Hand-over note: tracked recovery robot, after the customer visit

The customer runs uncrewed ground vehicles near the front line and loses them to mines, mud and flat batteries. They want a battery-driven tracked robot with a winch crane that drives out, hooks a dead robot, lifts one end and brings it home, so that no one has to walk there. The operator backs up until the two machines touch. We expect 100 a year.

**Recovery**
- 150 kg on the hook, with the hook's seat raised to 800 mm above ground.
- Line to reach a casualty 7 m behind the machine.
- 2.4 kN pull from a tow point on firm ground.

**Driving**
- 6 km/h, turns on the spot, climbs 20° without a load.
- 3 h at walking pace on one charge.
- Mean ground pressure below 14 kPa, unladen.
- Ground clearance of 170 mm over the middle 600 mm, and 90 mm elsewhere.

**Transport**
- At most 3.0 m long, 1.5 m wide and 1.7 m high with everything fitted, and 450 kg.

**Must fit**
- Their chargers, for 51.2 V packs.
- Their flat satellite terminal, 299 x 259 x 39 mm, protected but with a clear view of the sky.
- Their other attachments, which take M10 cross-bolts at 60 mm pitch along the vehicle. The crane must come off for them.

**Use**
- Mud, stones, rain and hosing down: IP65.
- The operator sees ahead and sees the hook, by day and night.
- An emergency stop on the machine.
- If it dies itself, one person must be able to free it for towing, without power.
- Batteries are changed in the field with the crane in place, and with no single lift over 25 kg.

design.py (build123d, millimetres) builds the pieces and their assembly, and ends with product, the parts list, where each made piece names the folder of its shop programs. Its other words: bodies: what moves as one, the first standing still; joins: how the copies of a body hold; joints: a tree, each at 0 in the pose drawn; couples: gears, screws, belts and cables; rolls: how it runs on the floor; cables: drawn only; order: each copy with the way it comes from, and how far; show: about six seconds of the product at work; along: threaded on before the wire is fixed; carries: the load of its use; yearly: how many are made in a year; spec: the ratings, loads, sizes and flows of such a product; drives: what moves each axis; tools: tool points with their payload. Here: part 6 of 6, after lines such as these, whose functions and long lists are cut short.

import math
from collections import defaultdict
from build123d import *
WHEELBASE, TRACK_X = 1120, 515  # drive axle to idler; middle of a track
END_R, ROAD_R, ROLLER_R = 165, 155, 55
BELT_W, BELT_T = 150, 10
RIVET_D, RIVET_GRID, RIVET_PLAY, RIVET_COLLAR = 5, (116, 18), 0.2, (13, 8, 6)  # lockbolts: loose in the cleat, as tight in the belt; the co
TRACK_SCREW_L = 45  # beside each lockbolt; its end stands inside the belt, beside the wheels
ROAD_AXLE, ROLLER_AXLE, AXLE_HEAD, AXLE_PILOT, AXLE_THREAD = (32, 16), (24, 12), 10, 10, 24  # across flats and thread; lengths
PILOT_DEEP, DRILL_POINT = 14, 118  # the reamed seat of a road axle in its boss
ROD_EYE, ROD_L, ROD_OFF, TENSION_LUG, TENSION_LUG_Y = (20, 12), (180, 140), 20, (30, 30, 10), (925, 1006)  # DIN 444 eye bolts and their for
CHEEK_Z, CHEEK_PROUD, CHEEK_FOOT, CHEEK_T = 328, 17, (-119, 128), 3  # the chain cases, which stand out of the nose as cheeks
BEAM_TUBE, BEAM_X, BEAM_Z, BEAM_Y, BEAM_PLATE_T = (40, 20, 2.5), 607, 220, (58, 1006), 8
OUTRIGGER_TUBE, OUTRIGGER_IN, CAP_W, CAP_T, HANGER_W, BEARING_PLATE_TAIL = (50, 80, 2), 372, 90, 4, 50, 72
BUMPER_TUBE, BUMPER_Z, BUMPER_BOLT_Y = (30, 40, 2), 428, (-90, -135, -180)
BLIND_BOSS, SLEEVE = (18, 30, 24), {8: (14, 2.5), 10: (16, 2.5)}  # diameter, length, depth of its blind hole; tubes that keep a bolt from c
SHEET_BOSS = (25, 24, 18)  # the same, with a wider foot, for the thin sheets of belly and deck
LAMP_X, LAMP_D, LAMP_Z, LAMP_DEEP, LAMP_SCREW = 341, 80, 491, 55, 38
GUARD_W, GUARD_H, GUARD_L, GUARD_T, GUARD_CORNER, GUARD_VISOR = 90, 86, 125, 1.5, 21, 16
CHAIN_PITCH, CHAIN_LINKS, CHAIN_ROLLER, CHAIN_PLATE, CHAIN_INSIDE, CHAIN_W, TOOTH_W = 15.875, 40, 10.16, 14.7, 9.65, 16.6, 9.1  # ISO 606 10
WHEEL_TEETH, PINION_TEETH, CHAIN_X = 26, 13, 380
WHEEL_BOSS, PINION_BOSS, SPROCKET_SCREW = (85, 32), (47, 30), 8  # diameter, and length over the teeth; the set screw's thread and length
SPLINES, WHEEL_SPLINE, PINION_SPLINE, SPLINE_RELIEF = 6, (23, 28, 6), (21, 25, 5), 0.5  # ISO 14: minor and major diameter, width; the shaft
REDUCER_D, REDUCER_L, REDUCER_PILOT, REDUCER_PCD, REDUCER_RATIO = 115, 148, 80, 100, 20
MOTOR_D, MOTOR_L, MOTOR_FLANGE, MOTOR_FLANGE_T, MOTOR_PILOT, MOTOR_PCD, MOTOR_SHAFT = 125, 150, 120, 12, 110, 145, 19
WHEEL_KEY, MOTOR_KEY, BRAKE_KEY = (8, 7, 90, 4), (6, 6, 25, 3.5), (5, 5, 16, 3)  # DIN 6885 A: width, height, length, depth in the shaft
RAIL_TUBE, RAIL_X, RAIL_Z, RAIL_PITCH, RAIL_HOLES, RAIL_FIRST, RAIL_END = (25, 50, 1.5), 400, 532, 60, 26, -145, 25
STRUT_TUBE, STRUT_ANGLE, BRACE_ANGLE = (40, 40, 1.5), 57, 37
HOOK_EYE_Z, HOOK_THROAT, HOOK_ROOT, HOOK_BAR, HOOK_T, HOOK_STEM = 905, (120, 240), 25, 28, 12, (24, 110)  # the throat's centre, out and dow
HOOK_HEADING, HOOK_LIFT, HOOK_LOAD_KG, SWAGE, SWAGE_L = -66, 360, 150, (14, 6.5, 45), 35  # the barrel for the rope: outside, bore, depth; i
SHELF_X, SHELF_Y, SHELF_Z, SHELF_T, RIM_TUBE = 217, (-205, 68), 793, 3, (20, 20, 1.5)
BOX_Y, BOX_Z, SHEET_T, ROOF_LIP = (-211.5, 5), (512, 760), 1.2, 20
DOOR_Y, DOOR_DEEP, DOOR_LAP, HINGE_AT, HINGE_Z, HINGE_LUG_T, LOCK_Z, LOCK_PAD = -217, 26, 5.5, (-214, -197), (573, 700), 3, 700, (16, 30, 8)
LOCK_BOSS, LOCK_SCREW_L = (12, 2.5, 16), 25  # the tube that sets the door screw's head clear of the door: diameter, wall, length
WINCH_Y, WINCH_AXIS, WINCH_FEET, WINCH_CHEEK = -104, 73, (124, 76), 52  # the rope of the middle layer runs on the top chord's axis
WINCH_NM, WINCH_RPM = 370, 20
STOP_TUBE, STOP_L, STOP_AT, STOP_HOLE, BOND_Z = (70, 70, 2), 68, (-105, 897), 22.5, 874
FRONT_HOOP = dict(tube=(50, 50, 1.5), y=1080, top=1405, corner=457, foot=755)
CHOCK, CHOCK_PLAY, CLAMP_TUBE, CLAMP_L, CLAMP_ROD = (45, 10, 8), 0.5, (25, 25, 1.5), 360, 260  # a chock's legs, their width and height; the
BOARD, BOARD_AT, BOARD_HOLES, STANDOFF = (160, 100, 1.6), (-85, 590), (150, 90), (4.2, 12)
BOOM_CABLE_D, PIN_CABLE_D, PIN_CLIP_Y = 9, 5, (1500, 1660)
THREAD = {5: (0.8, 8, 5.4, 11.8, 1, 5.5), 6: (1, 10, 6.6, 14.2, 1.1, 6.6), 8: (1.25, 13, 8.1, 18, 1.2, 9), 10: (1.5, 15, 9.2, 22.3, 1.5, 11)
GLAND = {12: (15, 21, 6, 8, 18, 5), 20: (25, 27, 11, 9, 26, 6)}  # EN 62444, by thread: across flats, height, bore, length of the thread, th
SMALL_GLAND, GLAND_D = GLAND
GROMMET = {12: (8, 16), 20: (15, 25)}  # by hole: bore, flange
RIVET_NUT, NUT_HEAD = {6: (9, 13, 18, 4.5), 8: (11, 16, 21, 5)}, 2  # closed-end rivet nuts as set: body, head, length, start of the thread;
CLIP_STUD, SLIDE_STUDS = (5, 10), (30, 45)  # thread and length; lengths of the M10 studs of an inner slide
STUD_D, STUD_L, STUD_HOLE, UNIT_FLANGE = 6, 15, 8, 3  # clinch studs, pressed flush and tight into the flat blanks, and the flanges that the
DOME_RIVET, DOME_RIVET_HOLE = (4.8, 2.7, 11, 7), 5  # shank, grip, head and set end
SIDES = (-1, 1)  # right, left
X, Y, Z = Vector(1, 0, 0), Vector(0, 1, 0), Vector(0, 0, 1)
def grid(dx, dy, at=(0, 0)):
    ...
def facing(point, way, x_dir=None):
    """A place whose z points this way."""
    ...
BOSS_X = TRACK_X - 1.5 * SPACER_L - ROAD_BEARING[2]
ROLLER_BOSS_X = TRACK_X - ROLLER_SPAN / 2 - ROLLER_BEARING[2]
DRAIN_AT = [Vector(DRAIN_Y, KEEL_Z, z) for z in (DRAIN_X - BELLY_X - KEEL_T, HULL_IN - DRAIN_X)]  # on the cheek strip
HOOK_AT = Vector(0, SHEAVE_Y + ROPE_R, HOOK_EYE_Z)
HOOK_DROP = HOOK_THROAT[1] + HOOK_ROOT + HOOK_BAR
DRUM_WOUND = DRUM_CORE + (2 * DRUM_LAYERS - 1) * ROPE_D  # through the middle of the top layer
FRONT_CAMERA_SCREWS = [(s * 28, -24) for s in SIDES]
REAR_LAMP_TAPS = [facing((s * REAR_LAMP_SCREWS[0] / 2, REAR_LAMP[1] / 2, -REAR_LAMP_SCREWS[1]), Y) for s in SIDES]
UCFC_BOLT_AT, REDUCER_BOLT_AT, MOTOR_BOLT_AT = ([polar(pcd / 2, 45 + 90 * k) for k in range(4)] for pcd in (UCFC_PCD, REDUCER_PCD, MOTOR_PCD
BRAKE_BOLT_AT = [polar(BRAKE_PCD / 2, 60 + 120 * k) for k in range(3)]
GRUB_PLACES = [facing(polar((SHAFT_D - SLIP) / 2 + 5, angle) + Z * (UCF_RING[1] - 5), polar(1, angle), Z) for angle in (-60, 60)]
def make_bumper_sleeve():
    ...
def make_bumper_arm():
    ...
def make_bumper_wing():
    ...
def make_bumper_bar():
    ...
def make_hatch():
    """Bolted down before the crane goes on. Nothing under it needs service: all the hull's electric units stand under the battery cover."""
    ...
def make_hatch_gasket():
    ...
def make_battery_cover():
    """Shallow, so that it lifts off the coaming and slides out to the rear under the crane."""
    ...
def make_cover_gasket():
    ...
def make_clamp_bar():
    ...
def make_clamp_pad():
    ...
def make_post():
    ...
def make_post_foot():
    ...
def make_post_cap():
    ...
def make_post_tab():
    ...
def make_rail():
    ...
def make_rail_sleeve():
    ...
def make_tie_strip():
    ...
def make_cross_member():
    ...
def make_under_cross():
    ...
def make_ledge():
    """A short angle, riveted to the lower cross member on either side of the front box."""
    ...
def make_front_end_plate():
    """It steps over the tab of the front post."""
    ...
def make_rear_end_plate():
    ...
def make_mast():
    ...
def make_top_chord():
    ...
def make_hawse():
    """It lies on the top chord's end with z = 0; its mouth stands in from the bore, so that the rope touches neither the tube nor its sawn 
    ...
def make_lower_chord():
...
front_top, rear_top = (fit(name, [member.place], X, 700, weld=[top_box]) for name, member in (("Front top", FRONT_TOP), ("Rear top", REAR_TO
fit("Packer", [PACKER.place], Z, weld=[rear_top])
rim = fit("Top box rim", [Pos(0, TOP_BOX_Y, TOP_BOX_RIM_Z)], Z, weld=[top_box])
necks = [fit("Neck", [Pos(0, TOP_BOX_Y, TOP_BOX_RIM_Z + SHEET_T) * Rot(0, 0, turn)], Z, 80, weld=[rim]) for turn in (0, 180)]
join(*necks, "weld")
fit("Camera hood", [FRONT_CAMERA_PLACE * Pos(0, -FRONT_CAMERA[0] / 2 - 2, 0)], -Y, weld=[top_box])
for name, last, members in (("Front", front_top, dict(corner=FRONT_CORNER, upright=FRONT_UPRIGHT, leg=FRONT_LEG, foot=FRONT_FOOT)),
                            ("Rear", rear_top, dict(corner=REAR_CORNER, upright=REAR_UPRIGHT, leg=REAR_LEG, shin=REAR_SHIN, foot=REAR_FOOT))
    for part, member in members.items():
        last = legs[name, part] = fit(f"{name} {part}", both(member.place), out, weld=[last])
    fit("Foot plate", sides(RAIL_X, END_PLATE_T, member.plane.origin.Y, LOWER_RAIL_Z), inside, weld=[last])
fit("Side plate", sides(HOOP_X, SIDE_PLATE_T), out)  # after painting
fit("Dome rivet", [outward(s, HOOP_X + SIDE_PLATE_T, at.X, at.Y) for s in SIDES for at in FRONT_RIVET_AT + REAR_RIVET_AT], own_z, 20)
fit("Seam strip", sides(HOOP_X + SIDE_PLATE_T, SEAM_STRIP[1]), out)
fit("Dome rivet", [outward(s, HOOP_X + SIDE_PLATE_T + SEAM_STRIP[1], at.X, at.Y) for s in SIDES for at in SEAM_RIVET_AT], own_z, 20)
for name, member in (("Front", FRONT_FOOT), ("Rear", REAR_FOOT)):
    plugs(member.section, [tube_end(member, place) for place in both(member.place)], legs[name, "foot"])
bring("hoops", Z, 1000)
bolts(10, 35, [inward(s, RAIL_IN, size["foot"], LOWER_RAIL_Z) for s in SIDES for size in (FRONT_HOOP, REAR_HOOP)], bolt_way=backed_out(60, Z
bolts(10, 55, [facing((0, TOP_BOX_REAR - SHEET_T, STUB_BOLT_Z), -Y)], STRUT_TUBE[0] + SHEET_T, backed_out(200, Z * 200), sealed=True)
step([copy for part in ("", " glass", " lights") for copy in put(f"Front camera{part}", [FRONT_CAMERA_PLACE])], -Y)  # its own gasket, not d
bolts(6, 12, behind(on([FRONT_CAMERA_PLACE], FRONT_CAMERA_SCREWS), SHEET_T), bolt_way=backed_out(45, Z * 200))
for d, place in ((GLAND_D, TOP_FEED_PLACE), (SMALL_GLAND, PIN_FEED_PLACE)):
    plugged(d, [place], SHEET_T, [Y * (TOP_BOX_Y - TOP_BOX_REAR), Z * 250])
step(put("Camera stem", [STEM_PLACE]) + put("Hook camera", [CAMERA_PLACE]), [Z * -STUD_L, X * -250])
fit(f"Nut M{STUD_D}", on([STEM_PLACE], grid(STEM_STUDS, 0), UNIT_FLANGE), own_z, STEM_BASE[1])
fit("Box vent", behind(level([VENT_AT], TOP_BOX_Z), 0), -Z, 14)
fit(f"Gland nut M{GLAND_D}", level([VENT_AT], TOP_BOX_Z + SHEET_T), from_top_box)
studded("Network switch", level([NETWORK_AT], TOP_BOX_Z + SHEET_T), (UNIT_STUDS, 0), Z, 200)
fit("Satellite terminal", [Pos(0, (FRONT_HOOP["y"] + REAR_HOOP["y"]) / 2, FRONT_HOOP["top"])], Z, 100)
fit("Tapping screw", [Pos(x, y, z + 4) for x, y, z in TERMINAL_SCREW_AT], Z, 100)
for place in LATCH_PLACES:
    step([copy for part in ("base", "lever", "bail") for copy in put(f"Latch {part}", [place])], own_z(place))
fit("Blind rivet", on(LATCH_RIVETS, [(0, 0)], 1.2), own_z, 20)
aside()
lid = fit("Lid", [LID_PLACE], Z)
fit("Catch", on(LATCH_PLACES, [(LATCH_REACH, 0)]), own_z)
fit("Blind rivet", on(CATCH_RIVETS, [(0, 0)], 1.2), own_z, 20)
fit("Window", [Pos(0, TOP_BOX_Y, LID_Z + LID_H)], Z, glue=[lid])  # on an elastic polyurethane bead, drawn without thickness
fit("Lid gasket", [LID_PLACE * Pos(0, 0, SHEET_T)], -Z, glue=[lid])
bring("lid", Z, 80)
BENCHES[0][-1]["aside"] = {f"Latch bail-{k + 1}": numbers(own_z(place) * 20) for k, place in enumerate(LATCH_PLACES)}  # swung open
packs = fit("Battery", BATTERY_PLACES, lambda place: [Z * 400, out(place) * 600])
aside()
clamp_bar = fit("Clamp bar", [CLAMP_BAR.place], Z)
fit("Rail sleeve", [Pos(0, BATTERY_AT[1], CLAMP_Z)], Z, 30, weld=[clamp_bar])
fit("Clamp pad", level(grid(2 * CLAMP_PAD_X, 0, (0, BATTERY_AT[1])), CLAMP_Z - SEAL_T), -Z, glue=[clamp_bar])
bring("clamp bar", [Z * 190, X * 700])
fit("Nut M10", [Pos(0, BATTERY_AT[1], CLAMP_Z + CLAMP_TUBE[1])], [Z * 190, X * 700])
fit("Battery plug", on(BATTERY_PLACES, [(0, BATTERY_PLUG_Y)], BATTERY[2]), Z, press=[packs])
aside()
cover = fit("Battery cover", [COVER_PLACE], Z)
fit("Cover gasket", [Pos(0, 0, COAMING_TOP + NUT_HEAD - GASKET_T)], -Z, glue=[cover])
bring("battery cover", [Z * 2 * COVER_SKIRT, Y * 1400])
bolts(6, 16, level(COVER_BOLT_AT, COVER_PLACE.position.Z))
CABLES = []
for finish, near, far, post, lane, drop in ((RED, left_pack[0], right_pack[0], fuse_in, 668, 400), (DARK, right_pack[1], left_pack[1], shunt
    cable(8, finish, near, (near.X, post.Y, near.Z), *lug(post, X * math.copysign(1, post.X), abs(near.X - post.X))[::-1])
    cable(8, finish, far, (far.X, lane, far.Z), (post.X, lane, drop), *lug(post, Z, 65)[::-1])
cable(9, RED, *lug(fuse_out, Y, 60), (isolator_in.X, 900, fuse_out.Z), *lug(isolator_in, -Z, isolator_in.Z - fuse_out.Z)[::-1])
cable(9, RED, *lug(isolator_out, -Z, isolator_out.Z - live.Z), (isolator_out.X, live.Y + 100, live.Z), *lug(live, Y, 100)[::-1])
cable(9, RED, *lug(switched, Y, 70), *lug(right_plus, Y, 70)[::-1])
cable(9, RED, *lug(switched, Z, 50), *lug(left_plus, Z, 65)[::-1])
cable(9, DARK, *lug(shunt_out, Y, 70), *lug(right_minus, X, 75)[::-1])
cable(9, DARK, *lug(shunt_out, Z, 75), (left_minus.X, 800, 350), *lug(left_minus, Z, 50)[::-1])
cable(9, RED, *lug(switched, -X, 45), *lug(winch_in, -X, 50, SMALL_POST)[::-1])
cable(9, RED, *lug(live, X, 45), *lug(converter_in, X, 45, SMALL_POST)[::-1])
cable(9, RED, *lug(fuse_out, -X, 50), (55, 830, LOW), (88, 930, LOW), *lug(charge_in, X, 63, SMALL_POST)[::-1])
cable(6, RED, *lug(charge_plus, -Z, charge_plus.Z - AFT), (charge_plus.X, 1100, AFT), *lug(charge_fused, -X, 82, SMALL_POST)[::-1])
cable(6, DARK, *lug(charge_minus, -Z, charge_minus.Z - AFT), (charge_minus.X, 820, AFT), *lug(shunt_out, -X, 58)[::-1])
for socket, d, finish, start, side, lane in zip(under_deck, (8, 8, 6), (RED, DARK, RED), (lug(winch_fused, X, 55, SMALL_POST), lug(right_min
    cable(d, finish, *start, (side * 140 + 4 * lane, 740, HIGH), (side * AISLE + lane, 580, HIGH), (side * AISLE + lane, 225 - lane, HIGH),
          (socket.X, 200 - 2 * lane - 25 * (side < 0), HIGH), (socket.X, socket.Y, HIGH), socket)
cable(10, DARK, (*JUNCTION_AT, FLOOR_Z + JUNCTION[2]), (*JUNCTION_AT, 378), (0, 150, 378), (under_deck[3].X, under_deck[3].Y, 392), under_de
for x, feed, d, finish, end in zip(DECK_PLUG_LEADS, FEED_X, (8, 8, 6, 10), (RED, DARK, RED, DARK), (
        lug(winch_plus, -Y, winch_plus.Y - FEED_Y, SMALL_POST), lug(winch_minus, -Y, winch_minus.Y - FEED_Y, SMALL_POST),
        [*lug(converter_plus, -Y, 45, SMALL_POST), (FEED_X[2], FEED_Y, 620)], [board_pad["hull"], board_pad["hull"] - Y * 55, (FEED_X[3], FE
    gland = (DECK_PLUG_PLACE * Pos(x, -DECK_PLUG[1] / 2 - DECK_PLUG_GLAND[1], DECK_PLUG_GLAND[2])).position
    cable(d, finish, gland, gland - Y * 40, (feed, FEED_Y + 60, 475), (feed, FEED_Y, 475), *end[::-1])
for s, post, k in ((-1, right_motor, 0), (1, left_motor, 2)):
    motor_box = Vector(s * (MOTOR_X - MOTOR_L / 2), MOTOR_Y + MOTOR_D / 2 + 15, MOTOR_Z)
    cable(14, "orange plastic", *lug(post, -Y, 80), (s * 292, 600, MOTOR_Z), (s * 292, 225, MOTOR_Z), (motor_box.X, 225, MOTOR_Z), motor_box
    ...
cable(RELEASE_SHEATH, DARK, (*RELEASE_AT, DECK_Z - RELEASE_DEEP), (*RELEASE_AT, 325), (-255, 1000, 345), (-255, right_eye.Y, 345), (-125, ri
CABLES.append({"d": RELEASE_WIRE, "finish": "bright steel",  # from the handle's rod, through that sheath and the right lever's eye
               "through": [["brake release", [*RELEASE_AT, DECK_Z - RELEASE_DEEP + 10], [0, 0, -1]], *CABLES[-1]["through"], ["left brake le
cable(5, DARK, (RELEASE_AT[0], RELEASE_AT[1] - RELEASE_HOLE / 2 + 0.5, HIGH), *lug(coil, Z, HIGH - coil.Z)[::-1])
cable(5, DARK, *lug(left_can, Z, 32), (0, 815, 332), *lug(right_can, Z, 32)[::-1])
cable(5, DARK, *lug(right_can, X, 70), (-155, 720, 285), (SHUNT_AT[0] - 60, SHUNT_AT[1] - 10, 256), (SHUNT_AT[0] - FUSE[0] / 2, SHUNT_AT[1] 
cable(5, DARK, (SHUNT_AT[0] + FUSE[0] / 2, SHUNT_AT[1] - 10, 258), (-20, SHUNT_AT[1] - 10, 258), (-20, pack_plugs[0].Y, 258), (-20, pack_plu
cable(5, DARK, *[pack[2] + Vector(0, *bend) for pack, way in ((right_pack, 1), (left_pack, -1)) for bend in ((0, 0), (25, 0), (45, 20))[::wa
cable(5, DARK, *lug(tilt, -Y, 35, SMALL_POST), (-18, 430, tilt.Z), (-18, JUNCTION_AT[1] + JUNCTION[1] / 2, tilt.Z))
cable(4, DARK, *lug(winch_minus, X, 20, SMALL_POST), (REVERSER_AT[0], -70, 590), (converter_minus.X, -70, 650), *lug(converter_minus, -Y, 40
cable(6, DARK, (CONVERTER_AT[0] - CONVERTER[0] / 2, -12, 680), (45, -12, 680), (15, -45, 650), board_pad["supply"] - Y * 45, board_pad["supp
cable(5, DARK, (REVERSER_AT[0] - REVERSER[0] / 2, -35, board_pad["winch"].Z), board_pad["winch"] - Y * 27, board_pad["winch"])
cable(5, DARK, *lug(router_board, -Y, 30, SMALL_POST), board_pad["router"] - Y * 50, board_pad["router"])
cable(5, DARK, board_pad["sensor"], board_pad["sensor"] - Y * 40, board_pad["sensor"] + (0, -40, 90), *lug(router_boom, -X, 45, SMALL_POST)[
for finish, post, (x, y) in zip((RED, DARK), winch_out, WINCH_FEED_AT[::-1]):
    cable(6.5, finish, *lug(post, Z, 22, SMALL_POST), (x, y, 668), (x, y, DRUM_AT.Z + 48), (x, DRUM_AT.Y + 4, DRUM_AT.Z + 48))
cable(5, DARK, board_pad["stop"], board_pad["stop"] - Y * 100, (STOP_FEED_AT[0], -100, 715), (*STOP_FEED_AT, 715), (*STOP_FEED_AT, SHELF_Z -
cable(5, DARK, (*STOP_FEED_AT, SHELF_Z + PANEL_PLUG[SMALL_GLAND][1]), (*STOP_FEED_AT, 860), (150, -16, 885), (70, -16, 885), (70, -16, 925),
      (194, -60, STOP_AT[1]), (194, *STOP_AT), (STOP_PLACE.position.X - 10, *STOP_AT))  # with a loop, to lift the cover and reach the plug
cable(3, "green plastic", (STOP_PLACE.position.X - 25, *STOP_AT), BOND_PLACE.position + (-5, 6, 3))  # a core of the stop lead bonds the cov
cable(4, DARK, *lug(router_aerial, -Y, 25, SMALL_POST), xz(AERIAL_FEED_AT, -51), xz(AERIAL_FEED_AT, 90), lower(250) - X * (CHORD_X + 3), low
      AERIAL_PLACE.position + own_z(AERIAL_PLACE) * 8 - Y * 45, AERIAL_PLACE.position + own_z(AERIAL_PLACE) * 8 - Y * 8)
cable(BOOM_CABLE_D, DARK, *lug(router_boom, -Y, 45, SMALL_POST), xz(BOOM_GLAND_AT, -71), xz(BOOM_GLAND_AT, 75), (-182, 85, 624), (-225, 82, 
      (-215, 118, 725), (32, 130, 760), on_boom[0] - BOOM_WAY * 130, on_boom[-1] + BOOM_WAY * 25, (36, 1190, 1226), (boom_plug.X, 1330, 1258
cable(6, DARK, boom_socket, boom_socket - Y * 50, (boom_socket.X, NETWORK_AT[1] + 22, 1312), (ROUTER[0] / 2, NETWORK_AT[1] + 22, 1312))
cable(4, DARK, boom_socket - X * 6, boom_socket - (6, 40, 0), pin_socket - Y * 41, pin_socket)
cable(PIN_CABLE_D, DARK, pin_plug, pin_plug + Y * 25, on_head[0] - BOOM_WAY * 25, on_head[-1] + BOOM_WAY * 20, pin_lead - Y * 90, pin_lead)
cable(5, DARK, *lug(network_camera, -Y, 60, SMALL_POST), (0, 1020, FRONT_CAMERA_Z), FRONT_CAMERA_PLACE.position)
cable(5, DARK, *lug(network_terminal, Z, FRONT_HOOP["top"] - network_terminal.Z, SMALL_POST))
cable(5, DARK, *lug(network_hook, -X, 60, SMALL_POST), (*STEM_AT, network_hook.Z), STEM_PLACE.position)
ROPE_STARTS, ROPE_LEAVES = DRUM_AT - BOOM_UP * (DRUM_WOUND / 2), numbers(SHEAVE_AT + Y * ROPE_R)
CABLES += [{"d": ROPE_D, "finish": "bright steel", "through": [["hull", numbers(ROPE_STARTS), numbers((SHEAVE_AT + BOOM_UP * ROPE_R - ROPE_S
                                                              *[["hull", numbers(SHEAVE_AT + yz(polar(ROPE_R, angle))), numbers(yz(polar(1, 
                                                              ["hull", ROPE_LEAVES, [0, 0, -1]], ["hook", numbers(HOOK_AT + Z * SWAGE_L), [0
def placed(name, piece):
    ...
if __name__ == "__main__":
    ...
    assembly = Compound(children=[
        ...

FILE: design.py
        *placed("Hatch", make_hatch()),  # Hatch
        *placed("Hatch gasket", make_hatch_gasket()),  # Hatch gasket
        *placed("Gland M20", make_gland(20)),  # Gland M20
        *placed("Gland nut M20", make_hex_nut(20, *GLAND[20][4:])),  # Gland nut M20
        *placed("Breather", make_breather()),  # Breather
        *placed("Bolt M8x20", make_bolt(8, 20)),  # Bolt M8x20
        *placed("Bumper bar", make_bumper_bar()),  # Bumper bar

        *placed("Bumper wing", make_bumper_wing()),  # Bumper wing
        *placed("Bumper arm", make_bumper_arm()),  # Bumper arm
        *placed("Bumper sleeve", make_bumper_sleeve()),  # Bumper sleeve
        *placed("Plug 30x40", make_plug(BUMPER_TUBE)),  # Plug 30x40
        *placed("Bolt M10x45", make_bolt(10, 45)),  # Bolt M10x45
        *placed("Post foot", make_post_foot()),  # Post foot
        *placed("Post", make_post()),  # Post
        *placed("Post cap", make_post_cap()),  # Post cap
        *placed("Post tab", make_post_tab()),  # Post tab
        *placed("Rail", make_rail()),  # Rail
        *placed("Rail sleeve", make_rail_sleeve()),  # Rail sleeve
        *placed("Plug 25x50", make_plug(RAIL_TUBE)),  # Plug 25x50
        *placed("Tie strip", make_tie_strip()),  # Tie strip
        *placed("Bolt M10x50", make_bolt(10, 50)),  # Bolt M10x50
        *placed("Cross member", make_cross_member()),  # Cross member
        *placed("Front end plate", make_front_end_plate()),  # Front end plate
        *placed("Rear end plate", make_rear_end_plate()),  # Rear end plate
        *placed("Under cross", make_under_cross()),  # Under cross
        *placed("Ledge", make_ledge()),  # Ledge
        *placed("Dome rivet", make_blind_rivet(*DOME_RIVET)),  # Dome rivet
        *placed("Mast", make_mast()),  # Mast
        *placed("Lower chord", make_lower_chord()),  # Lower chord
        *placed("Top chord", make_top_chord()),  # Top chord
        *placed("Hawse", make_hawse()),  # Hawse
        *placed("Web a", make_web_a()),  # Web a
        *placed("Web b", make_web_b()),  # Web b
        *placed("Web c", make_web_c()),  # Web c
        *placed("Web d", make_web_d()),  # Web d
        *placed("Web e", make_web_e()),  # Web e
        *placed("Gusset", make_gusset()),  # Gusset
        *placed("Strut", make_strut()),  # Strut
        *placed("Push knee", make_push_knee()),  # Push knee
        *placed("Push post", make_push_post()),  # Push post
        *placed("Push bar", make_push_bar()),  # Push bar
        *placed("Stub", make_stub()),  # Stub
        *placed("Stub sleeve", make_stub_sleeve()),  # Stub sleeve
        *placed("Weld stud M5x10", make_weld_stud(*CLIP_STUD)),  # Weld stud M5x10
        *placed("Head plate", make_head_plate()),  # Head plate
        *placed("Aerial tab", make_aerial_tab()),  # Aerial tab
        *placed("Brace", make_brace()),  # Brace
        *placed("Shelf", make_shelf()),  # Shelf
        *placed("Stud", make_stud()),  # Stud
        *placed("Front rim", make_front_rim()),  # Front rim
        *placed("Side rim", make_side_rim()),  # Side rim
        *placed("Box post", make_box_post()),  # Box post
        *placed("Box bar", make_box_bar()),  # Box bar
        *placed("Stay", make_stay()),  # Stay
        *placed("Post sleeve", make_post_sleeve()),  # Post sleeve
        *placed("Stay sleeve", make_stay_sleeve()),  # Stay sleeve
        *placed("Hinge arm", make_hinge_arm()),  # Hinge arm
        *placed("Plug 40x40", make_plug(STRUT_TUBE)),  # Plug 40x40
        *placed("Sheave", make_sheave()),  # Sheave
        *placed("Sheave washer", make_sheave_washer()),  # Sheave washer
        *placed("Load pin", make_load_pin()),  # Load pin
        *placed("Pin keeper", make_pin_keeper()),  # Pin keeper
        *placed("Bolt M6x8", make_bolt(6, 8)),  # Bolt M6x8
        *placed("Rope keeper", make_rope_keeper()),  # Rope keeper
        *placed("Bolt M6x70", make_bolt(6, 70)),  # Bolt M6x70
        *placed("Winch frame", make_winch_frame()),  # Winch frame
        *placed("Winch drum", make_winch_drum()),  # Winch drum
        *placed("Bolt M8x16", make_bolt(8, 16)),  # Bolt M8x16
        *placed("Grommet 12x3", make_grommet(12, SHELF_T)),  # Grommet 12x3
        *placed("Socket M12", make_panel_socket(12)),  # Socket M12
        *placed("Lead plug M12", make_panel_plug(12)),  # Lead plug M12
        *placed("Hook stem", make_hook_stem()),  # Hook stem
        *placed("Hook tine", make_hook_tine()),  # Hook tine
        *placed("Hook camera", make_hook_camera()),  # Hook camera
        *placed("Camera stem", make_camera_stem()),  # Camera stem
        *placed("Cable clip 9", make_cable_clip(BOOM_CABLE_D)),  # Cable clip 9
        *placed("Cable clip 5", make_cable_clip(PIN_CABLE_D)),  # Cable clip 5
        *placed("Lock nut M5", make_hex_nut(5, 8, 6.2)),  # Lock nut M5
        *placed("Aerial", make_aerial()),  # Aerial
        *placed("Nut M8", make_nut(8)),  # Nut M8
        *placed("Front box", make_front_box()),  # Front box
        *placed("Box roof", make_box_roof()),  # Box roof
        *placed("Lock pad", make_lock_pad()),  # Lock pad
        *placed("Standoff", make_standoff()),  # Standoff
        *placed("Box rivet nut", make_rivet_nut(8, SHEET_T)),  # Box rivet nut
        *placed("Converter", make_converter()),  # Converter
        *placed("Winch reverser", make_reverser()),  # Winch reverser
        *placed("Router", make_router()),  # Router
        *placed("Control board", make_control_board()),  # Control board
        *placed("Board screw", make_pan_screw(3, 6, 5.6, 2.4, 0.4)),  # Board screw
        *placed("Grommet 20x1.2", make_grommet(20, SHEET_T)),  # Grommet 20x1.2
        *placed("Grommet 12x1.2", make_grommet(12, SHEET_T)),  # Grommet 12x1.2
        *placed("Bolt M8x40", make_bolt(8, 40)),  # Bolt M8x40
        *placed("Bolt M8x60", make_bolt(8, 60)),  # Bolt M8x60
        *placed("Door", make_door()),  # Door
        *placed("Hinge lug", make_hinge_lug()),  # Hinge lug
        *placed("Lock boss", make_lock_boss()),  # Lock boss
        *placed("Door seal", make_door_seal()),  # Door seal
        *placed("Hinge pin", make_hex_screw(6, 40, 10, 4)),  # Hinge pin
        *placed("Lock nut M6", make_hex_nut(6, 10, 7)),  # Lock nut M6
        *placed("Door screw", make_hex_screw(6, LOCK_SCREW_L, 10, 4)),  # Door screw
        *placed("Winch cover", make_winch_cover()),  # Winch cover
        *placed("Stop housing", make_stop_housing()),  # Stop housing
        *placed("Stop body", make_stop_body()),  # Stop body
        *placed("Stop head", make_stop_head()),  # Stop head
        *placed("Stop nut", make_hex_nut(22, 26, 6)),  # Stop nut
        *placed("Stop contacts", make_stop_contacts()),  # Stop contacts
        *placed("Plug 70x70", make_plug(STOP_TUBE)),  # Plug 70x70
        *placed("Top box", make_top_box()),  # Top box
        *placed("Front top", make_front_top()),  # Front top
        *placed("Rear top", make_rear_top()),  # Rear top
        *placed("Packer", make_packer()),  # Packer
        *placed("Top box rim", make_top_box_rim()),  # Top box rim
        *placed("Neck", make_neck()),  # Neck
        *placed("Camera hood", make_camera_hood()),  # Camera hood
        *placed("Front corner", make_front_corner()),  # Front corner
        *placed("Front upright", make_front_upright()),  # Front upright
        *placed("Front leg", make_front_leg()),  # Front leg
        *placed("Front foot", make_front_foot()),  # Front foot
        *placed("Foot plate", make_foot_plate()),  # Foot plate
        *placed("Rear corner", make_rear_corner()),  # Rear corner
        *placed("Rear upright", make_rear_upright()),  # Rear upright
        *placed("Rear leg", make_rear_leg()),  # Rear leg
        *placed("Rear shin", make_rear_shin()),  # Rear shin
        *placed("Rear foot", make_rear_foot()),  # Rear foot
        *placed("Side plate", make_side_plate()),  # Side plate
        *placed("Seam strip", make_seam_strip()),  # Seam strip
        *placed("Plug 50x50", make_plug(FRONT_HOOP["tube"])),  # Plug 50x50
        *placed("Bolt M10x55", make_bolt(10, 55)),  # Bolt M10x55
        *placed("Front camera", make_front_camera()),  # Front camera
        *placed("Front camera glass", make_front_camera_glass()),  # Front camera glass
        *placed("Front camera lights", make_front_camera_lights()),  # Front camera lights
        *placed("Socket M20", make_panel_socket(20)),  # Socket M20
        *placed("Lead plug M20", make_panel_plug(20)),  # Lead plug M20
        *placed("Box vent", make_box_vent()),  # Box vent
        *placed("Network switch", make_router()),  # Network switch
        *placed("Satellite terminal", make_terminal()),  # Satellite terminal
        *placed("Tapping screw", make_pan_screw(4.2, 9.5, 8, 3.5, 3.4)),  # Tapping screw
        *placed("Latch base", make_latch_base()),  # Latch base
        *placed("Latch lever", make_latch_lever()),  # Latch lever
        *placed("Latch bail", make_latch_bail()),  # Latch bail
        *placed("Blind rivet", make_blind_rivet(4, SHEET_T + 1.2, 8, 5.8)),  # Blind rivet
        *placed("Lid", make_lid()),  # Lid
        *placed("Catch", make_catch()),  # Catch
        *placed("Window", make_window()),  # Window
        *placed("Lid gasket", make_lid_gasket()),  # Lid gasket
        *placed("Battery", make_battery()),  # Battery
        *placed("Clamp bar", make_clamp_bar()),  # Clamp bar
        *placed("Clamp pad", make_clamp_pad()),  # Clamp pad
        *placed("Battery plug", make_battery_plug()),  # Battery plug
        *placed("Battery cover", make_battery_cover()),  # Battery cover
        *placed("Cover gasket", make_cover_gasket()),  # Cover gasket
        *placed("Bolt M6x16", make_bolt(6, 16)),  # Bolt M6x16
    ])

OLIVE = "#33382a paint"
MADE = {  # material and finish, where they are not painted mild steel
    **dict.fromkeys(("Battery cover", "Hatch", "Lid"), ("aluminium 5052-H32", OLIVE)),
    **dict.fromkeys(("Belly", "Hull side", "Side beam", "Top chord", "Hawse", "Spoked disc", "Drive plate", "Hook stem", "Hook tine", "Cheek strip"), ("structural steel S355", OLIVE)),
    "Tyre": ("rubber NR", "black rubber"), "Cleat": ("mild steel S235", "#24261f paint"),
    "Top roller": ("PA6", "black plastic"), "Sheave": ("PA6", "black plastic"), "Sheave washer": ("acetal (POM)", "black plastic"),
    "Window": ("PC", "#33382a plastic"), "Control board": ("FR4", "green board"),
    **dict.fromkeys(("Hatch gasket", "Cover gasket", "Door seal", "Lid gasket", "Clamp pad"), ("foam", "black foam")),
    **dict.fromkeys(("Idler shaft", "Road axle", "Roller axle"), ("steel C45", OLIVE)), "Drive shaft": ("alloy steel 42CrMo4", OLIVE),
    **dict.fromkeys(("Roller spacer", "Rope keeper", "Inner slide", "Outer slide", "Clamp post"), ("mild steel S235", "zinc steel"))}


def thread(male, d, start, end, pitch=None):
    return {"male": male, "d": d, "pitch": pitch or {16: 2}.get(d) or THREAD[d][0], "from": numbers(Vector(start)), "to": numbers(Vector(end))}


def tapped(d, places, depth, pitch=None):
    return [thread(False, d, place.position, (place * Pos(0, 0, -depth)).position, pitch) for place in places]


def bought(name, material, finish, grams, threads=()):
    return {"bought": name, "material": material, "finish": finish, "grams": round(grams, 1), **({"threads": list(threads)} if threads else {})}


def axle_threads(length, d):
    return [thread(True, d, Z * -(length + 5), Z * -(length + AXLE_THREAD))]


def boss_threads(d, start):
    return [thread(False, d, Z * -start, Z * -(AXLE_PILOT + AXLE_THREAD + 4))]


PLANNED_THREADS = {"Road axle": axle_threads(BEAM_X - BOSS_X + AXLE_PILOT, ROAD_AXLE[1]), "Axle boss": boss_threads(ROAD_AXLE[1], PILOT_DEEP + 3),
                   "Roller axle": axle_threads(2 * (TRACK_X - ROLLER_BOSS_X) + AXLE_PILOT, ROLLER_AXLE[1]), "Roller boss": boss_threads(ROLLER_AXLE[1], AXLE_PILOT + 2),
                   **{name: [thread(False, 10, Z * 0, Z * (3 - boss[2]))] for name, boss in (("Blind boss", BLIND_BOSS), ("Sheet boss", SHEET_BOSS))},
                   "Lock pad": [thread(False, 6, Z * 0, Z * LOCK_PAD[2])], "Cheek strip": [thread(False, 10, at, at + Y * CHEEK_T, 1) for at in DRAIN_AT]}
UCF, UCFC = "square flange ball bearing unit UCF206, bore 30", "piloted round flange ball bearing unit UCFC206, bore 30"
REDUCER = "two-stage planetary reducer 115 mm, 20:1, 260 N m, splined shaft ISO 14 6 x 21 x 25 on taper roller bearings for 7 kN radial"
MOTOR, BRAKE = "brushless motor 48 V 2250 W, 4500 rpm, with Hall sensors and thermistor", "spring-applied brake 8 N m with hand release, 24 V, bore 14, 103 x 42.8"
RELEASE = "Bowden cable 1.6 m with twist-lock T-handle, 50 mm stroke, adjuster and nipple, and a switch 24 V 1 A, IP67"
PACK = "lithium iron phosphate battery 51.2 V 50 Ah, with handles, 80 A fuse, protection board, thermistors, CAN and plug"
DECK_CONNECTOR = "heavy-duty connector, bulkhead socket and latched hood, 4 contacts of 70 A and 12 of 10 A, IP65"
WINCH = "winch gear motor 48 V 1200 W, planetary 153:1, with load brake, limit switch and drum 62 x 50 for 12 m of 6 mm rope, IP67"
LAMP, CAMERA, LATCH = "LED work lamp 80 mm, 24 V 12 W, IP67", "network camera with LED lights, 24 V 6 W, IP67", "over-centre toggle latch 75 mm, zinc plated"
REAR_LIGHT, HOOK_CAMERA = "LED work lamp 80 x 34, 24 V 9 W, IP67", "network bullet camera with ceiling mount and a wide-angle lens, 130 degrees high, 24 V 6 W, IP67"
STOP, ISOLATOR = "mushroom emergency stop switch 22 mm, 2 NC, IP65", "battery isolator switch 60 V 275 A, IP67"
ZINC, BRIGHT, BLACK = "zinc steel", "bright steel", "black plastic"
BOUGHT = {
    **{f"Bolt M{d}x{length}": bought(f"hex flange bolt M{d} x {length}, class 8.8, zinc plated, DIN 6921", "steel, class 8.8", ZINC, 0.0175 * d ** 3 + 0.005 * d * d * length,
                                     [thread(True, d, Z * -max(THREAD[d][0], length - 3 * d - 6), Z * -length)])
       for d, lengths in {6: (8, 12, 16, 70), 8: (12, 16, 20, 40, 60), 10: (20, 35, 45, 50, 55)}.items() for length in lengths},
    **{f"Nut M{d}": bought(f"serrated flange nut M{d}, class 8, zinc plated, DIN 6923", "steel, class 8", ZINC, grams, [thread(False, d, Z * 0, Z * d)]) for d, grams in {6: 3.8, 8: 7.9, 10: 13}.items()},
    **{f"{where} rivet nut": {**bought(f"closed-end blind rivet nut M{d}, flat head with sealing washer, sheet 0.5-3, steel", "steel", ZINC, grams, [thread(False, d, Z * -RIVET_NUT[d][3], Z * (3 - RIVET_NUT[d][2]))]), "set": True}
       for where, d, grams in (("Deck", 8, 10), ("Box", 8, 10), ("Coaming", 6, 6))},
    "Bonded seal": bought("bonded seal M10, 10.7 x 16 x 1.5, nitrile, 400 bar", "steel", ZINC, 1),
    "Shim": bought("shim ring 25 x 35 x 1, steel, DIN 988", "steel", BRIGHT, 3.7),
    "Drain plug": bought("screw plug DIN908 M10x1, steel, hexagon socket 5", "mild steel S235", ZINC, 7.3, [thread(True, 10, Z * -1.5, Z * -8, 1)]),
    **{f"Eye bolt M10x{length}": bought(f"eye bolt DIN 444 LB M10 x {length}, class 8.8, zinc plated", "steel, class 8.8", ZINC, 16 + 0.5 * length, [thread(True, 10, X * ROD_EYE[0], X * length)]) for length in ROD_L},
    **{f"Key {w}x{h}x{long}": bought(f"round-ended key {w} x {h} x {long} to DIN 6885", "steel C45", BRIGHT, 0.0075 * w * h * long) for w, h, long, _ in (WHEEL_KEY, MOTOR_KEY, BRAKE_KEY)},
    **{f"Plug {w}x{h}": bought(f"ribbed end plug for tube {max(w, h)} x {min(w, h)}", "LDPE", BLACK, w * h / 180) for w, h, _ in (RAIL_TUBE, BUMPER_TUBE, STRUT_TUBE, FRONT_HOOP["tube"], OUTRIGGER_TUBE, STOP_TUBE)},
    **{f"Gland M{d}": bought(f"cable gland M{d} x 1.5 with sealing ring, cable {grips} mm, nylon, IP68", "PA6", BLACK, grams, [thread(True, d, Z * -1, Z * -GLAND[d][3], 1.5)])
       for d, grips, grams in ((SMALL_GLAND, "3.5 to 7", 3.9), (GLAND_D, "6 to 12", 12))},
    **{f"Gland nut M{d}": bought(f"locknut M{d} x 1.5 for a cable gland, nylon", "PA6", BLACK, d / 10, [thread(False, d, Z * 0, Z * size[-1], 1.5)]) for d, size in GLAND.items()},
    "Breather": bought("membrane vent M12 x 1.5 with sealing ring, nylon, IP68", "PA6", BLACK, 3, [thread(True, SMALL_GLAND, Z * -1, Z * -10, 1.5)]),
    "Box vent": bought("membrane vent M20 x 1.5 with a 50 mm cap and sealing ring, nylon, IP68", "PA6", BLACK, 14, [thread(True, GLAND_D, Z * -1, Z * -10, 1.5)]),
    **{f"{part} M{d}": bought(f"sealed circular connector, panel socket M{d} x 1.5 and keyed cable plug, {contacts}, IP67", "PA6-GF30", BLACK, d,
                              [thread(True, d, Z * -1, Z * -GLAND[d][3], 1.5)] * (part == "Socket"))
       for d, contacts in ((SMALL_GLAND, "5 contacts of 4 A"), (GLAND_D, "12 contacts of 5 A")) for part in ("Socket", "Lead plug")},
    "Deck socket": bought(DECK_CONNECTOR, "aluminium A380", "grey paint", 260), "Deck plug": bought(DECK_CONNECTOR, "aluminium A380", "grey paint", 300),
    "Guide bush": bought("spacer bush 16 x 10.5 x 7.5, steel, zinc plated", "steel", ZINC, 6.7),
    **{f"Cable clip {d}": bought(f"rubber-lined P-clip for a {d} mm cable, hole 5.3", "steel", "blackened steel", 5) for d in (BOOM_CABLE_D, PIN_CABLE_D)},
    **{f"Weld stud M{d}x{length}": bought(f"weld stud M{d} x {length}, ISO 13918 PT, steel 4.8, copper plated", "mild steel S235", "copper plated steel", 0.0053 * d * d * length, [thread(True, d, Z * 2, Z * length)])
       for d, length in (CLIP_STUD, *[(10, length) for length in SLIDE_STUDS])},
    "Junction box": bought("junction box with 24 terminals, 60 V 10 A, IP65", "ABS", "grey plastic", 180), "Network switch": bought("network switch with power over Ethernet, 24 V 5 W", "aluminium", "black paint", 250),
    **{f"Grommet {hole}x{panel:g}": bought(f"membrane grommet for a {hole} mm hole, cable to {bore} mm, {panel:g} mm panel, IP67", "rubber EPDM", "black rubber", hole / 10)
       for hole, (bore, _) in GROMMET.items() for panel in (SHEET_T, SHELF_T)},
    **{name: {"bought": size} for name, size in {
        "Eye screw": "ISO4017 M10x25", "Washer M10": "ISO7089 M10", "Clamp rod": f"ROD M10x{CLAMP_ROD}", "Hinge pin": "ISO4017 M6x40", "Lock nut M6": "ISO7040 M6", "Cap screw M5x50": "ISO4762 M5x50",
        "Cap screw M8x25": "ISO4762 M8x25", "Set screw M6x5": "ISO4026 M6x5", "Set screw M8x8": "ISO4026 M8x8", "Board screw": "ISO7045 M3x6", "Door screw": f"ISO4017 M6x{LOCK_SCREW_L}", "Lock nut M5": "ISO7040 M5",
        "Track screw": f"ISO7380 M{RIVET_D}x{TRACK_SCREW_L}", "Standoff": f"STANDOFF M3x{STANDOFF[1]}",
        "Stud": f"STUD M{STUD_D}x{STUD_L}", "Tapping screw": "TAPPING 4.2x9.5",
        "Road bearing inner ring": "BEARING 6205", "Road bearing outer ring": "BEARING 6205",
        "Roller bearing inner ring": "BEARING 6202", "Roller bearing outer ring": "BEARING 6202"}.items()},
    "Belt": bought("rubber belting EP 400/3 with three fabric plies, 150 x 10, 3490 long, with 56 vulcanised lugs 32 x 22 and stepped ends, punched", "rubber NR", "black rubber", 7100),
    "Track nut": bought("self-locking flange nut M5, class 8, zinc plated, DIN 6927", "steel, class 8", ZINC, 2.1, [thread(False, RIVET_D, Z * 0, Z * RIVET_D)]),
    "Lockbolt": {**bought("lockbolt 5 mm with flanged collar, grip 12, steel", "mild steel S235", "blackened steel", 5.2), "set": True},
    "Dome rivet": {**bought("closed-end blind rivet 4.8 x 8, large dome head, steel", "steel", ZINC, 2), "set": True},
    "Blind rivet": {**bought("closed-end blind rivet 4 x 8, dome head, steel", "steel", ZINC, 1.2), "set": True},
    "Circlip": {**bought("bore circlip DIN 472 52 x 2, groove 55 x 2.15", "spring steel", "blackened steel", 8.8), "flexible": True},
    "Shaft seal": bought("rotary shaft seal 30 x 47 x 7, type AS, nbr", "rubber NBR", "black rubber", 15.8),
    "Unit housing": bought(UCF, "cast iron", "#46565e paint", 790), "Unit outer ring": bought(UCF, "bearing steel 100Cr6", "blackened steel", 170),
    "Unit inner ring": bought(UCF, "bearing steel 100Cr6", BRIGHT, 140, tapped(6, GRUB_PLACES, 5)),
    "Piloted housing": bought(UCFC, "cast iron", "#46565e paint", 990), "Piloted outer ring": bought(UCFC, "bearing steel 100Cr6", "blackened steel", 170),
    "Piloted inner ring": bought(UCFC, "bearing steel 100Cr6", BRIGHT, 140, tapped(6, GRUB_PLACES, 5)),
    **{name: bought(f"sprocket 10B-1, {teeth} teeth, splined bore ISO 14 {SPLINES} x {spline[0]} x {spline[1]}, with M{SPROCKET_SCREW} set screw hole", "steel C45", "blackened steel", grams,
                    tapped(SPROCKET_SCREW, [facing((boss[0] / 2, 0, boss[1] / 2), X)], (boss[0] - spline[1]) / 2))
       for name, teeth, spline, boss, grams in (("Chain wheel", WHEEL_TEETH, WHEEL_SPLINE, WHEEL_BOSS, 1790), ("Pinion", PINION_TEETH, PINION_SPLINE, PINION_BOSS, 400))},
    "Chain": bought(f"roller chain 10B-1, {CHAIN_LINKS} links with connecting link", "steel", "blackened steel", 15 * CHAIN_LINKS),
    "Reducer case": bought(REDUCER, "steel and aluminium", "black paint", 5500, tapped(10, on(HOME, REDUCER_BOLT_AT), 20) + tapped(8, behind(on(HOME, MOTOR_BOLT_AT), REDUCER_L), 18)),
    "Reducer output": bought(REDUCER, "steel", BRIGHT, 1800), "Reducer input": bought(REDUCER, "steel", BRIGHT, 700),
    "Motor case": bought(MOTOR, "aluminium, iron and copper", "black paint", 5200, tapped(5, behind(on(HOME, BRAKE_BOLT_AT), MOTOR_L), 12)), "Motor rotor": bought(MOTOR, "steel", BRIGHT, 2000),
    "Brake body": bought(BRAKE, "mild steel S235", ZINC, 1080), "Brake plate": bought(BRAKE, "mild steel S235", "blackened steel", 348), "Brake rotor": bought(BRAKE, "steel", "blackened steel", 144),
    "Brake lever": bought(BRAKE, "mild steel S235", ZINC, 85), "Release body": bought(RELEASE, "stainless steel 304", BRIGHT, 300), "Release handle": bought(RELEASE, "stainless steel 304", "red plastic", 50),
    "Winch frame": bought(WINCH, "aluminium and steel", "black paint", 7500, tapped(8, behind(on(HOME, grid(*WINCH_FEET)), WINCH_AXIS), 20)), "Winch drum": bought(WINCH, "steel", ZINC, 3000),
    "Battery": bought(PACK, "steel case", "#27476e paint", 21000), "Battery plug": bought(PACK, "PC", "grey plastic", 60),
    "Load pin": bought("two-axis load pin 20 mm, 5 kN, with keeper slot and plug, 24 V, CAN, IP67", "stainless steel 420", BRIGHT, 340),
    "Tilt sensor": bought("two-axis tilt sensor with gyroscope, 24 V, CAN, IP67", "PA6-GF30", BLACK, 80),
    "Motor controller": bought("brushless motor controller 48 V, 55 A, 110 A peak, CAN", "aluminium", "aluminium", 1100),
    "Contactor": bought("contactor 60 V 200 A, coil 24 V 4 W, with precharge resistor", "PA6-GF30", BLACK, 500),
    "Fuse": bought("fuse 80 V 125 A in a covered holder", "PA6-GF30", BLACK, 150), "Shunt": bought("current sensor with 300 A shunt, CAN", "PA6-GF30", BLACK, 180),
    "Fuse box": bought("covered fuse box 58 V with three separate ways: 60 A, 20 A and 40 A", "PA6-GF30", BLACK, 220),
    "Isolator": bought(ISOLATOR, "PA6-GF30", BLACK, 220), "Isolator knob": bought(ISOLATOR, "PA6-GF30", "red plastic", 20),
    "Charge socket": bought("charging socket 60 V 50 A with cap, IP67", "PA6-GF30", BLACK, 160),
    "Converter": bought("DC converter 48 V to 24 V 15 A, short-circuit proof", "aluminium", "aluminium", 300), "Winch reverser": bought("reversing contactor 48 V 100 A, coils 24 V", "PA6-GF30", BLACK, 600),
    "Router": bought("router with backup radio, 24 V 8 W", "aluminium", "black paint", 250), "Satellite terminal": bought("satellite terminal 24 V 40 W, IP67", "PC", "white plastic", 1200),
    "Lamp": bought(LAMP, "aluminium A380", "black paint", 330, tapped(6, [facing((s * (GUARD_W / 2 - GUARD_T), 0, -LAMP_SCREW), X * s) for s in SIDES], 14)), "Lamp optic": bought(LAMP, "PC", "chrome", 20),
    "Front camera": bought(CAMERA, "aluminium A380", "black paint", 320, tapped(6, behind(on(HOME, FRONT_CAMERA_SCREWS), 0), 14)),
    "Front camera glass": bought(CAMERA, "glass", "#15181a plastic", 12), "Front camera lights": bought(CAMERA, "PC", "chrome", 2),
    "Hook camera": bought(HOOK_CAMERA, "aluminium A380", "black paint", 900), "Camera stem": bought(HOOK_CAMERA, "aluminium A380", "black paint", 300),
    "Rear lamp": bought(REAR_LIGHT, "aluminium A380", "black paint", 150, tapped(6, REAR_LAMP_TAPS, 14)), "Rear lamp optic": bought(REAR_LIGHT, "PC", "chrome", 6),
    "Aerial": bought("whip aerial 270 mm with M8 stud", "stainless steel 304", "black paint", 35, [thread(True, 8, Z * -1, Z * -14)]),
    "Latch base": bought(LATCH, ZINC, ZINC, 8.9), "Latch lever": bought(LATCH, ZINC, ZINC, 12.1), "Latch bail": bought(LATCH, ZINC, ZINC, 5.7),
    "Catch": bought("catch plate for a toggle latch 75, zinc steel", ZINC, ZINC, 4),
    "Stop body": bought(STOP, "PA6", BLACK, 14, [thread(True, 22, Z * -0.5, Z * -13, 1.5)]), "Stop head": bought(STOP, "PA6", "red plastic", 14),
    "Stop nut": bought(STOP, "PA6", "grey plastic", 4, [thread(False, 22, Z * 0, Z * 6, 1.5)]), "Stop contacts": bought(STOP, "PA6", "grey plastic", 28)}


def made(name):
    material, finish = MADE.get(name, ("mild steel S235", OLIVE))
    return {"folder": name.lower().replace(" ", "_"), "material": material, "finish": finish, **({"threads": PLANNED_THREADS[name]} if name in PLANNED_THREADS else {})}


ROPE_PER_DEGREE = math.radians(DRUM_WOUND / 2)
WHEEL_PER_MM = math.degrees(1 / (END_R + BELT_T / 2))

product = {
    "name": "Tracked recovery robot",
    "yearly": 100,
    "pieces": {name: BOUGHT.get(name) or made(name) for name in AT},
    "bodies": dict(BODIES),
    "joins": JOINS,
    # the drum holds 12 m, to reach a robot behind; the hook's range here is plumb, from the boom's head to the floor
    "joints": JOINTS + [{"name": "hook", "type": "cord", "on": "hull", "moves": "hook", "at": ROPE_LEAVES, "axis": [0, 0, -1], "range": [-HOOK_LIFT, HOOK_EYE_Z - HOOK_DROP]}],
    "couples": COUPLES + [{"follows": "hook", "drive": "winch", "ratio": round(ROPE_PER_DEGREE, 4), "drum": winch[1]}],
    "drives": DRIVES + [{"joint": "winch", "by": winch, "rated": WINCH_NM, "peak": round(1.5 * WINCH_NM), "speed": 6 * WINCH_RPM, "brake": True}],
    "tools": [{"on": tines[0], "at": numbers(HOOK_AT - Z * (HOOK_DROP - HOOK_BAR)), "payload_kg": HOOK_LOAD_KG}],
    "carries": [{"on": tines[:1], "newtons": 10 * HOOK_LOAD_KG}],
    "rolls": {"along": [0, -1, 0], "wheels": []},
    "cables": CABLES,
    "order": BENCHES[0],
    "show": [{"move": {"roll": -600, "right track": round(-600 * WHEEL_PER_MM), "left track": round(-600 * WHEEL_PER_MM)}, "seconds": 1.5},
             {"move": {"winch": round(500 / ROPE_PER_DEGREE)}, "seconds": 1.5}, {"move": {"winch": round(-200 / ROPE_PER_DEGREE)}, "seconds": 1.5},
             {"move": {"roll": 600, "right track": round(600 * WHEEL_PER_MM), "left track": round(600 * WHEEL_PER_MM)}, "seconds": 2}],
    "spec": {"grams": 350000, "volts": 51.2, "ip": 65, "loads": [{"on": "Tow eye-1", "newtons": 2400, "way": [0, 1, 0]}]},
}
